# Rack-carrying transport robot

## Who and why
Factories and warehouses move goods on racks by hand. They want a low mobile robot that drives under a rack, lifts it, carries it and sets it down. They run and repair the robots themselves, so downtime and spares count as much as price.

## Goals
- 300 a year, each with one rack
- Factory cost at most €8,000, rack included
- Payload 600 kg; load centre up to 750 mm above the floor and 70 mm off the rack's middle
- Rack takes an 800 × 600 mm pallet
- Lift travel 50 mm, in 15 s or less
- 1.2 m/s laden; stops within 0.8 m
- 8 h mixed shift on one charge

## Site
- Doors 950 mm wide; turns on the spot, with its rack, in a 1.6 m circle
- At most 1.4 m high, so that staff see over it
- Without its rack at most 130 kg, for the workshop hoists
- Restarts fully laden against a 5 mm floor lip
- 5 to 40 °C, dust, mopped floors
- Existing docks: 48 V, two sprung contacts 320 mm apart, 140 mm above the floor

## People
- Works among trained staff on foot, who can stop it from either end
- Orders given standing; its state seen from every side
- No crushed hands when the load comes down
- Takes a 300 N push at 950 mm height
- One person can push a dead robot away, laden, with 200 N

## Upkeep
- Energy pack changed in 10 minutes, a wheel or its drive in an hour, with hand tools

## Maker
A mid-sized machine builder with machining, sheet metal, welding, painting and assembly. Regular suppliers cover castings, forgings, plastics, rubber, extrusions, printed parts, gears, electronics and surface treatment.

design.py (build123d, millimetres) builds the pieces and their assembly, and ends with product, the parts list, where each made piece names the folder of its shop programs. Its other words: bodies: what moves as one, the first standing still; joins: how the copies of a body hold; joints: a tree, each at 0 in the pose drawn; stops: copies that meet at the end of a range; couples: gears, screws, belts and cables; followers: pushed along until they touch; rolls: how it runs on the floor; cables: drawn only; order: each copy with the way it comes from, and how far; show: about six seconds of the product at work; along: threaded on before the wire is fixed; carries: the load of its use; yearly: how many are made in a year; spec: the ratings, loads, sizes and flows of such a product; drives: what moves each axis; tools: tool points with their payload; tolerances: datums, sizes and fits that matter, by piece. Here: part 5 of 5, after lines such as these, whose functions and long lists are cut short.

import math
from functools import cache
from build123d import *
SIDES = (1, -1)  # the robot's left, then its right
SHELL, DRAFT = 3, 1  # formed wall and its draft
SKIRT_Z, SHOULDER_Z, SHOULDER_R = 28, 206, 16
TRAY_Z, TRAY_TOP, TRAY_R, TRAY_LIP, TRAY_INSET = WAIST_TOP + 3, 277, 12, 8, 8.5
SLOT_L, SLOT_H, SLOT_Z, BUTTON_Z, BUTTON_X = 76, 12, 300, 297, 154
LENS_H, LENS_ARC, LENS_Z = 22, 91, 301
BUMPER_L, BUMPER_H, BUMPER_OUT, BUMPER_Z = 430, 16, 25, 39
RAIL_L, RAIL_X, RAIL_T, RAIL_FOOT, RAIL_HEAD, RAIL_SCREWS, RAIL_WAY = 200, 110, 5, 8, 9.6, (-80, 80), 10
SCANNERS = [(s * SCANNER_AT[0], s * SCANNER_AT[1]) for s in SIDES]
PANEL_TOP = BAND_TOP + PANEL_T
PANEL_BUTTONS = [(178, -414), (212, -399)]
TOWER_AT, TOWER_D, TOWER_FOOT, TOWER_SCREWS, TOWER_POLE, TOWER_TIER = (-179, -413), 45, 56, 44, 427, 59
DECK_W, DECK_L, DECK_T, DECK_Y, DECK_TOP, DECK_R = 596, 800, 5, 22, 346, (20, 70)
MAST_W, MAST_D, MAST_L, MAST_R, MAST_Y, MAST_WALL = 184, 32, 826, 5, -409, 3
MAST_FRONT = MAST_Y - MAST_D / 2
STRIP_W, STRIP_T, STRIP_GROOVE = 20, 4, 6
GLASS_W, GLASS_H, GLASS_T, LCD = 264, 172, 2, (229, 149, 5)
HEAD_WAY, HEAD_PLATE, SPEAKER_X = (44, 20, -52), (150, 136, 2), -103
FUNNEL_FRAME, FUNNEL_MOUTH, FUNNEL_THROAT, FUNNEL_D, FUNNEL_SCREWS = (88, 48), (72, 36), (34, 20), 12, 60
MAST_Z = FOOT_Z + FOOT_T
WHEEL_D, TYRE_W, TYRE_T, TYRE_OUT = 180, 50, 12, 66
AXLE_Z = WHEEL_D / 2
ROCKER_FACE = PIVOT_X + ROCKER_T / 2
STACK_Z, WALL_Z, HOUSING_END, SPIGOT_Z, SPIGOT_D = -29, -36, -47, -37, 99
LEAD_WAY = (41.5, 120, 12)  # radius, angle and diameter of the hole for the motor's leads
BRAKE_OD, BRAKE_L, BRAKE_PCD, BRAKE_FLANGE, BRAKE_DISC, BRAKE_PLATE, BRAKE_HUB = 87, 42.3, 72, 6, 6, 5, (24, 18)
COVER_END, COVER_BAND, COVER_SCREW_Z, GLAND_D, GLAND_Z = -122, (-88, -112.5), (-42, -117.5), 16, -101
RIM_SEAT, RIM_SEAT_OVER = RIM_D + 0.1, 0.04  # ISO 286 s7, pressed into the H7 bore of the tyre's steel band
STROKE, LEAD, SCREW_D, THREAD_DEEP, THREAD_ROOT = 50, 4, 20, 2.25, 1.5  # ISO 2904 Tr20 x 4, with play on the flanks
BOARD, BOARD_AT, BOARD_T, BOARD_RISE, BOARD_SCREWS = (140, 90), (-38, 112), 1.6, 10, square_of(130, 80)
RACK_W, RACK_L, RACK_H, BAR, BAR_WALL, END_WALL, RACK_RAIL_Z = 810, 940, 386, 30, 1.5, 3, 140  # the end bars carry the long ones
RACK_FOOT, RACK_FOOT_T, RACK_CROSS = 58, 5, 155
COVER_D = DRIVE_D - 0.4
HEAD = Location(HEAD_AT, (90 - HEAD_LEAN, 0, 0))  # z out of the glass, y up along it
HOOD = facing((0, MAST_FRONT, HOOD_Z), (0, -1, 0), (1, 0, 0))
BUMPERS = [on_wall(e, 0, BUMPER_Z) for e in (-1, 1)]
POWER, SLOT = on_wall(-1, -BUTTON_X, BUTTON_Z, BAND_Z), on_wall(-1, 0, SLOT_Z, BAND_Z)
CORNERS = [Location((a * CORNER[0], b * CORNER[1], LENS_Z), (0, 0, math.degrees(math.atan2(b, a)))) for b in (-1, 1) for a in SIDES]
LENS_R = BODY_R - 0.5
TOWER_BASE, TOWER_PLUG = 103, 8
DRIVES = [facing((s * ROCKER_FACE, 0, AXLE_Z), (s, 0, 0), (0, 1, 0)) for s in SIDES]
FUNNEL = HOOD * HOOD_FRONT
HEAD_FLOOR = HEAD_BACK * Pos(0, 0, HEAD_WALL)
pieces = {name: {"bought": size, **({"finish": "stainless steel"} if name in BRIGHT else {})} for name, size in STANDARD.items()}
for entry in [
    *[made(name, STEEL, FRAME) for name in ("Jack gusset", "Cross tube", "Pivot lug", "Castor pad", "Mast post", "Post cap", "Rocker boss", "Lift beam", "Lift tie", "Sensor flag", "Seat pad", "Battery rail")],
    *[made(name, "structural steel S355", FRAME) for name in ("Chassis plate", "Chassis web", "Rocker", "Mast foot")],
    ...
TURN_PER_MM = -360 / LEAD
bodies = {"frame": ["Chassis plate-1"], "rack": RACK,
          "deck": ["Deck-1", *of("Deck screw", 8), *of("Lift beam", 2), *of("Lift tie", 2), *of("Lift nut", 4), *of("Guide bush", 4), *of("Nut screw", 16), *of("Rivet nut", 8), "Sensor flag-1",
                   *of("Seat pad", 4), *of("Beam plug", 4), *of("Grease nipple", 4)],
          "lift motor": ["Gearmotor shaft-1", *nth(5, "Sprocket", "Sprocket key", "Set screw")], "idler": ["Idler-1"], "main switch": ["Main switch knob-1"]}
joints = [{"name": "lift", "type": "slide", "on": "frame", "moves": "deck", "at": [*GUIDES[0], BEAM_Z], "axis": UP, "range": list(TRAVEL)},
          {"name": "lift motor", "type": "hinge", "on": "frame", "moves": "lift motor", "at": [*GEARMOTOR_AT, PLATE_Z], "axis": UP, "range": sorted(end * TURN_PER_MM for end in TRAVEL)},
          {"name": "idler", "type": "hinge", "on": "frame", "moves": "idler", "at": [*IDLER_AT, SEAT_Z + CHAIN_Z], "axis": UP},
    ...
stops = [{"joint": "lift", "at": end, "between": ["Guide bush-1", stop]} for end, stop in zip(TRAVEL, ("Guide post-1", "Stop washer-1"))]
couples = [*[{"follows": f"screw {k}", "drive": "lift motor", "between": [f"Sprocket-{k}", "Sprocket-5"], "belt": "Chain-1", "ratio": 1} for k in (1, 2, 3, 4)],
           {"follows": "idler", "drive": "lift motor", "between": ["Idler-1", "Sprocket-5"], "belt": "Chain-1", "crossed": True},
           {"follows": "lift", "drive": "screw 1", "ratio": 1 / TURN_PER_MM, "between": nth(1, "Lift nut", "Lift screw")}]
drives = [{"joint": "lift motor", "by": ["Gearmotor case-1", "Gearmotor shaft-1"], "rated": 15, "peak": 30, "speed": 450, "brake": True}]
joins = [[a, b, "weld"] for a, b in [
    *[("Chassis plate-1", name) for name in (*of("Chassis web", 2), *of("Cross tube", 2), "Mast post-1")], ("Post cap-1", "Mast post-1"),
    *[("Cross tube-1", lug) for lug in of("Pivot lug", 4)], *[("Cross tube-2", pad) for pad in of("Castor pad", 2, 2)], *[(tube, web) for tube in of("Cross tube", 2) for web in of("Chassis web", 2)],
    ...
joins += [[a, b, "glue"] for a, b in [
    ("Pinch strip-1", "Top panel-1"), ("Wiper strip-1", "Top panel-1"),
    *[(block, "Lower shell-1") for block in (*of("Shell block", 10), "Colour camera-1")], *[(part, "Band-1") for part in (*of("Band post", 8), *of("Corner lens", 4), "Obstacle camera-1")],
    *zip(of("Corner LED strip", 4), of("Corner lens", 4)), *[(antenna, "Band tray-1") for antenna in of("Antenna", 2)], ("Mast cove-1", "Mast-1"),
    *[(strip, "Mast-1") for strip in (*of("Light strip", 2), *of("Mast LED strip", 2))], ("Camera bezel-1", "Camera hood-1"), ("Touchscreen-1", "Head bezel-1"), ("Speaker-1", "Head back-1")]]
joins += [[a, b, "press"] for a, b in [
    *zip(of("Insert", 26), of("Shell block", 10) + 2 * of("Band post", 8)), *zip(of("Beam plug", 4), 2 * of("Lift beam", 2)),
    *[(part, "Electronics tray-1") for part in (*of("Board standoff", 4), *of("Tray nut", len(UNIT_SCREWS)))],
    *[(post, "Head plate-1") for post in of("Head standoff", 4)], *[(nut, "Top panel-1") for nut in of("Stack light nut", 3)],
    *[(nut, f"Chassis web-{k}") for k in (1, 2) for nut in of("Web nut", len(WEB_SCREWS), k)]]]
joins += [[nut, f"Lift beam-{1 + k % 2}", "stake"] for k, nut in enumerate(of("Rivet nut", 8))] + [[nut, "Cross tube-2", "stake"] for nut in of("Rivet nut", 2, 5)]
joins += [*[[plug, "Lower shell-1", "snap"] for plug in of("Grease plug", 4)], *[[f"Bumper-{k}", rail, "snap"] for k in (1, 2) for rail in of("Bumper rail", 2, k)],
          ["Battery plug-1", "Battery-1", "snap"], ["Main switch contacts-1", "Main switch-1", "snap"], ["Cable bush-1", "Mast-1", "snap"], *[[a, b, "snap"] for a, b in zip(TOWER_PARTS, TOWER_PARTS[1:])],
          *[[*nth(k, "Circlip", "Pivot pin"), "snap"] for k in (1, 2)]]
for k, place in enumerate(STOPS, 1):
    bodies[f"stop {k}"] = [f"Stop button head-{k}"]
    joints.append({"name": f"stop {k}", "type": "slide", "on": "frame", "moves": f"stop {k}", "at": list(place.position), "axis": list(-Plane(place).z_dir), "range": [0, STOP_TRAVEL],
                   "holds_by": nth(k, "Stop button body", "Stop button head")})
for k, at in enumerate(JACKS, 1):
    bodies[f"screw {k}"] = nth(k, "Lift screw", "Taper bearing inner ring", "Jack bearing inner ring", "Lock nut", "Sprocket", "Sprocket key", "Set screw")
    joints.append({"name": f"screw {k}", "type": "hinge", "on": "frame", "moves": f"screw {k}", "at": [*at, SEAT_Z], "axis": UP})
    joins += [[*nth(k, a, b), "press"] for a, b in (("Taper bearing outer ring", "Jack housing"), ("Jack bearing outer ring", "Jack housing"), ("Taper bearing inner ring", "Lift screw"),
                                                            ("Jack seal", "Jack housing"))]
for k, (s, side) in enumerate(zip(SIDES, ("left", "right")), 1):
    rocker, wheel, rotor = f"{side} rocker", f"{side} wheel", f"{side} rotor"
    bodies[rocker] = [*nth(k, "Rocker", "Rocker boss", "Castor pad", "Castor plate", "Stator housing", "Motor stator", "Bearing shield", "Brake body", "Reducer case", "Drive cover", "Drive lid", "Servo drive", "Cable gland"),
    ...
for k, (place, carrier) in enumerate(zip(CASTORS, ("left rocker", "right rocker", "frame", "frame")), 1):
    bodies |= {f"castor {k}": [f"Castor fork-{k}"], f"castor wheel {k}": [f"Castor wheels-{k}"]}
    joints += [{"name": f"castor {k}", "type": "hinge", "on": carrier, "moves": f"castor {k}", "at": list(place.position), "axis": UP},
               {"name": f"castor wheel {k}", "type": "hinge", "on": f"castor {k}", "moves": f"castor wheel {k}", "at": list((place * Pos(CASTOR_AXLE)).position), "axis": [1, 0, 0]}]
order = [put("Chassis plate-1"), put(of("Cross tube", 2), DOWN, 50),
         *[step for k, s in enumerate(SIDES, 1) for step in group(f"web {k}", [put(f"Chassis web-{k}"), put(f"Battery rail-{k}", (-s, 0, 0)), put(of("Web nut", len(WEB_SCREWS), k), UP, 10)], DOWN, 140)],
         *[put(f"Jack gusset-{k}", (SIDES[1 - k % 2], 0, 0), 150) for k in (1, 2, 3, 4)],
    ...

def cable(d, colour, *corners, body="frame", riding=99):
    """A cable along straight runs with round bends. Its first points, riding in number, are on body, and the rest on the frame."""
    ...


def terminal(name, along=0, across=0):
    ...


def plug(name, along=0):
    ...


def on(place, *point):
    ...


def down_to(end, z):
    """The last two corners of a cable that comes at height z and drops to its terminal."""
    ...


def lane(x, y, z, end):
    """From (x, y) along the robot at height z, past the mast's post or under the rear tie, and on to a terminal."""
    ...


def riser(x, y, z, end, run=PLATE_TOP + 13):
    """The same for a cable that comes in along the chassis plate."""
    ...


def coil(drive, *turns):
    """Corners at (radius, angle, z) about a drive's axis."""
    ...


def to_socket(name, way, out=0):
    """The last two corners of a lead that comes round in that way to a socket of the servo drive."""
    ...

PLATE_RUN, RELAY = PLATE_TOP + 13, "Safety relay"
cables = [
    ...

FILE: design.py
    cable(3, "yellow", on(BUMPERS[1], 0, 0, RAIL_T), (0, 414, BUMPER_Z), (-100, 410, BUMPER_Z), (-100, 410, PLATE_RUN + 2), *riser(-78, 335, 272, terminal(RELAY, -18, 3), PLATE_RUN + 2)),
    cable(2.5, "grey", on(POWER, 0, 0, -16), (-BUTTON_X, -385, BUTTON_Z), *lane(-98, -362, 273, plug("Power button"))),
    cable(5, "black", (*TOWER_AT, TOWER_POLE + TOWER_PLUG), (*TOWER_AT, 280), *lane(-106, -358, 273, plug("Stack light"))),
    *[cable(2, "grey", (x, y, PANEL_TOP - 16), (x, y, 311), (206 + along, -372, 300), *lane(104 + along, -348, 273, terminal(RELAY, 16 + along, -3))) for (x, y), along in zip(PANEL_BUTTONS, (-2.5, 2.5))],
    cable(4, "grey", on(HEAD_FLOOR, -8, -16, 12.5), on(HEAD_FLOOR, -8, -38, 12.5), on(HEAD_FLOOR, -8, -66, -12), (-8, MAST_Y, 270), *lane(-56, -360, 270, plug("Head"))),
    cable(5, "blue", on(HEAD_FLOOR, 8, -16, 12.5), on(HEAD_FLOOR, 8, -38, 12.5), on(HEAD_FLOOR, 8, -66, -12), (8, MAST_Y, 275), *lane(57, -362, 275, terminal("Chassis computer", 38))),
    cable(3, "black", on(FUNNEL, 0, 0, 1.5 - FUNNEL_D - 12), on(HOOD, 0, 0, -MAST_D / 2), (0, MAST_Y, 940), (22, MAST_Y, 880), (22, MAST_Y, 275), *lane(64, -368, 275, terminal("Chassis computer", 44))),
    cable(2, "black", on(HEAD, 40, 36, -GLASS_T - LCD[2]), on(HEAD_FLOOR, 40, 36, 8 + BOARD_T)),
    cable(2, "black", on(HEAD_FLOOR, SPEAKER_X + 17, 0, 19), on(HEAD_FLOOR, -46, 6, 19), on(HEAD_FLOOR, -46, 6, 8 + BOARD_T)),
]
for k, (s, side) in enumerate(zip(SIDES, ("left", "right"))):
    drive, rocker, gland_x, strip_x = DRIVES[k], f"{side} rocker", s * (ROCKER_FACE + GLAND_Z), s * (MAST_W - STRIP_GROOVE - STRIP_T) / 2
    end, (x, y), (r, angle, _) = terminal("Bus block", 16.5) if s > 0 else terminal("Bus block", -21), SCANNERS[k], LEAD_WAY
    cables += [
        # The loop follows the rocker's swing, and lets it down to the floor of the workshop.
        cable(9, "orange", (gland_x, COVER_D / 2 - 8, AXLE_Z), (gland_x, 220, AXLE_Z), (s * 180, 220, AXLE_Z), (s * 180, 138, AXLE_Z), (s * 146, 132, 170), (s * 140, 128, 270), *down_to(end, 270), body=rocker, riding=2),
        # Inside the cover each lead has half a turn to spare, so that it is plugged in with the lid off.
        cable(4, "orange", *coil(drive, (COVER_D / 2 - 8, 0, GLAND_Z), (27, 0, GLAND_Z), (22, -60, -100), (24, -110, -103), *to_socket("supply", -1)), body=rocker),
        *[cable(2.4, "black", *coil(drive, (38, angle + 3.8 * n, STACK_Z - 5.5), (45, angle + 3.3 * n, HOUSING_END + 2), (45, angle + 3.3 * n, -95 + n),
                                    (42 - 2.6 * n, angle + 30, -99), *[(39 - 2.6 * n, a, -99) for a in (180, 215, 250)], *to_socket("motor", 1, -2.6 * n)), body=rocker) for n in (-1, 0, 1)],
        cable(2, "black", *coil(drive, (26, 215, HOUSING_END - BRAKE_L), (26, 215, -96), (28, 170, -96), (29, 130, -98), (30, 95, -103), *to_socket("brake", -1)), body=rocker),
        cable(5, "green", (x - 3 * s, y, SHOULDER_Z), (x - 3 * s, y, PLATE_RUN), (s * 190, s * -352, PLATE_RUN), *riser(s * 90, s * -334, 263, terminal("Chassis computer", 32 if s > 0 else -46))),
        cable(3, "yellow", (x + 3 * s, y, SHOULDER_Z), (x + 3 * s, y, PLATE_RUN + 6), (s * 190, s * -344, PLATE_RUN + 6), *riser(s * 112, s * -330, 266, terminal(RELAY, 8 if s > 0 else -24, -3 * s), PLATE_RUN + 6)),
        cable(2, "black", (s * 262, 120, TRAY_Z + SHELL + 1.5), (s * 262, 120, 276), (s * 200, 30, 276), *down_to(terminal("Chassis computer", 18 if s > 0 else -54), 276)),
        cable(2, "grey", (strip_x, MAST_Y, MAST_Z), (strip_x, MAST_Y, 290), *lane(s * 84, -350, 271, plug("Mast lights", 2.5 * s))),
        *[cable(2, "grey", on(CORNERS[k + 1 + e], LENS_R - SHELL - 2, 0, 0), (s * 240, e * 380, LENS_Z), (s * 205, e * 356, 269), *lane(s * 115, e * 352, 269, plug(lights, 2.5 * s)))
          for e, lights in ((-1, "Front lights"), (1, "Rear lights"))]]

product = {
    "name": "Rack-lifting mobile robot, 600 kg", "yearly": 300,
    "pieces": pieces, "bodies": bodies, "joins": joins, "joints": joints, "stops": stops, "couples": couples, "drives": drives,
    "followers": [{"joint": "rack", "between": ["Rack long bar-2", "Deck-1"], "toward": -1}],
    "rolls": {"along": [0, -1, 0], "wheels": [["left wheel", "Tyre-1"], ["right wheel", "Tyre-2"], *[[f"castor wheel {k}", f"Castor wheels-{k}"] for k in (1, 2, 3, 4)]]},
    "tools": [{"on": "Deck-1", "at": [0, DECK_Y, DECK_TOP], "payload_kg": 600}],
    "carries": [{"on": ["Deck-1"], "newtons": 5900}],
    "cables": cables, "order": order,
    "tolerances": {"Wheel rim": {"features": [{"at": [RIM_SEAT / 2, 0, TYRE_OUT - TYRE_W / 2], "size": [0, RIM_SEAT_OVER], "ra": 1.6}]}},
    "show": [{"move": {"lift motor": STROKE * TURN_PER_MM}, "seconds": 2}, {"move": {"roll": 700}, "seconds": 2.5}, {"move": {"lift motor": 0}, "seconds": 2}],
    "spec": {"grams": 114000, "size": [RACK_W + RACK_FOOT - BAR, None, 1240], "volts": 48, "run_hours": 8,
             "work": [{"drive": "lift motor", "by": "motor", "out": "lift", "travel": STROKE, "newtons": 6200, "rated": 15000}],
             "loads": [{"on": "Mast-1", "newtons": 300, "way": [0, 1, 0], "at": [0, MAST_FRONT, 950]}]},  # it is pushed by its mast
}
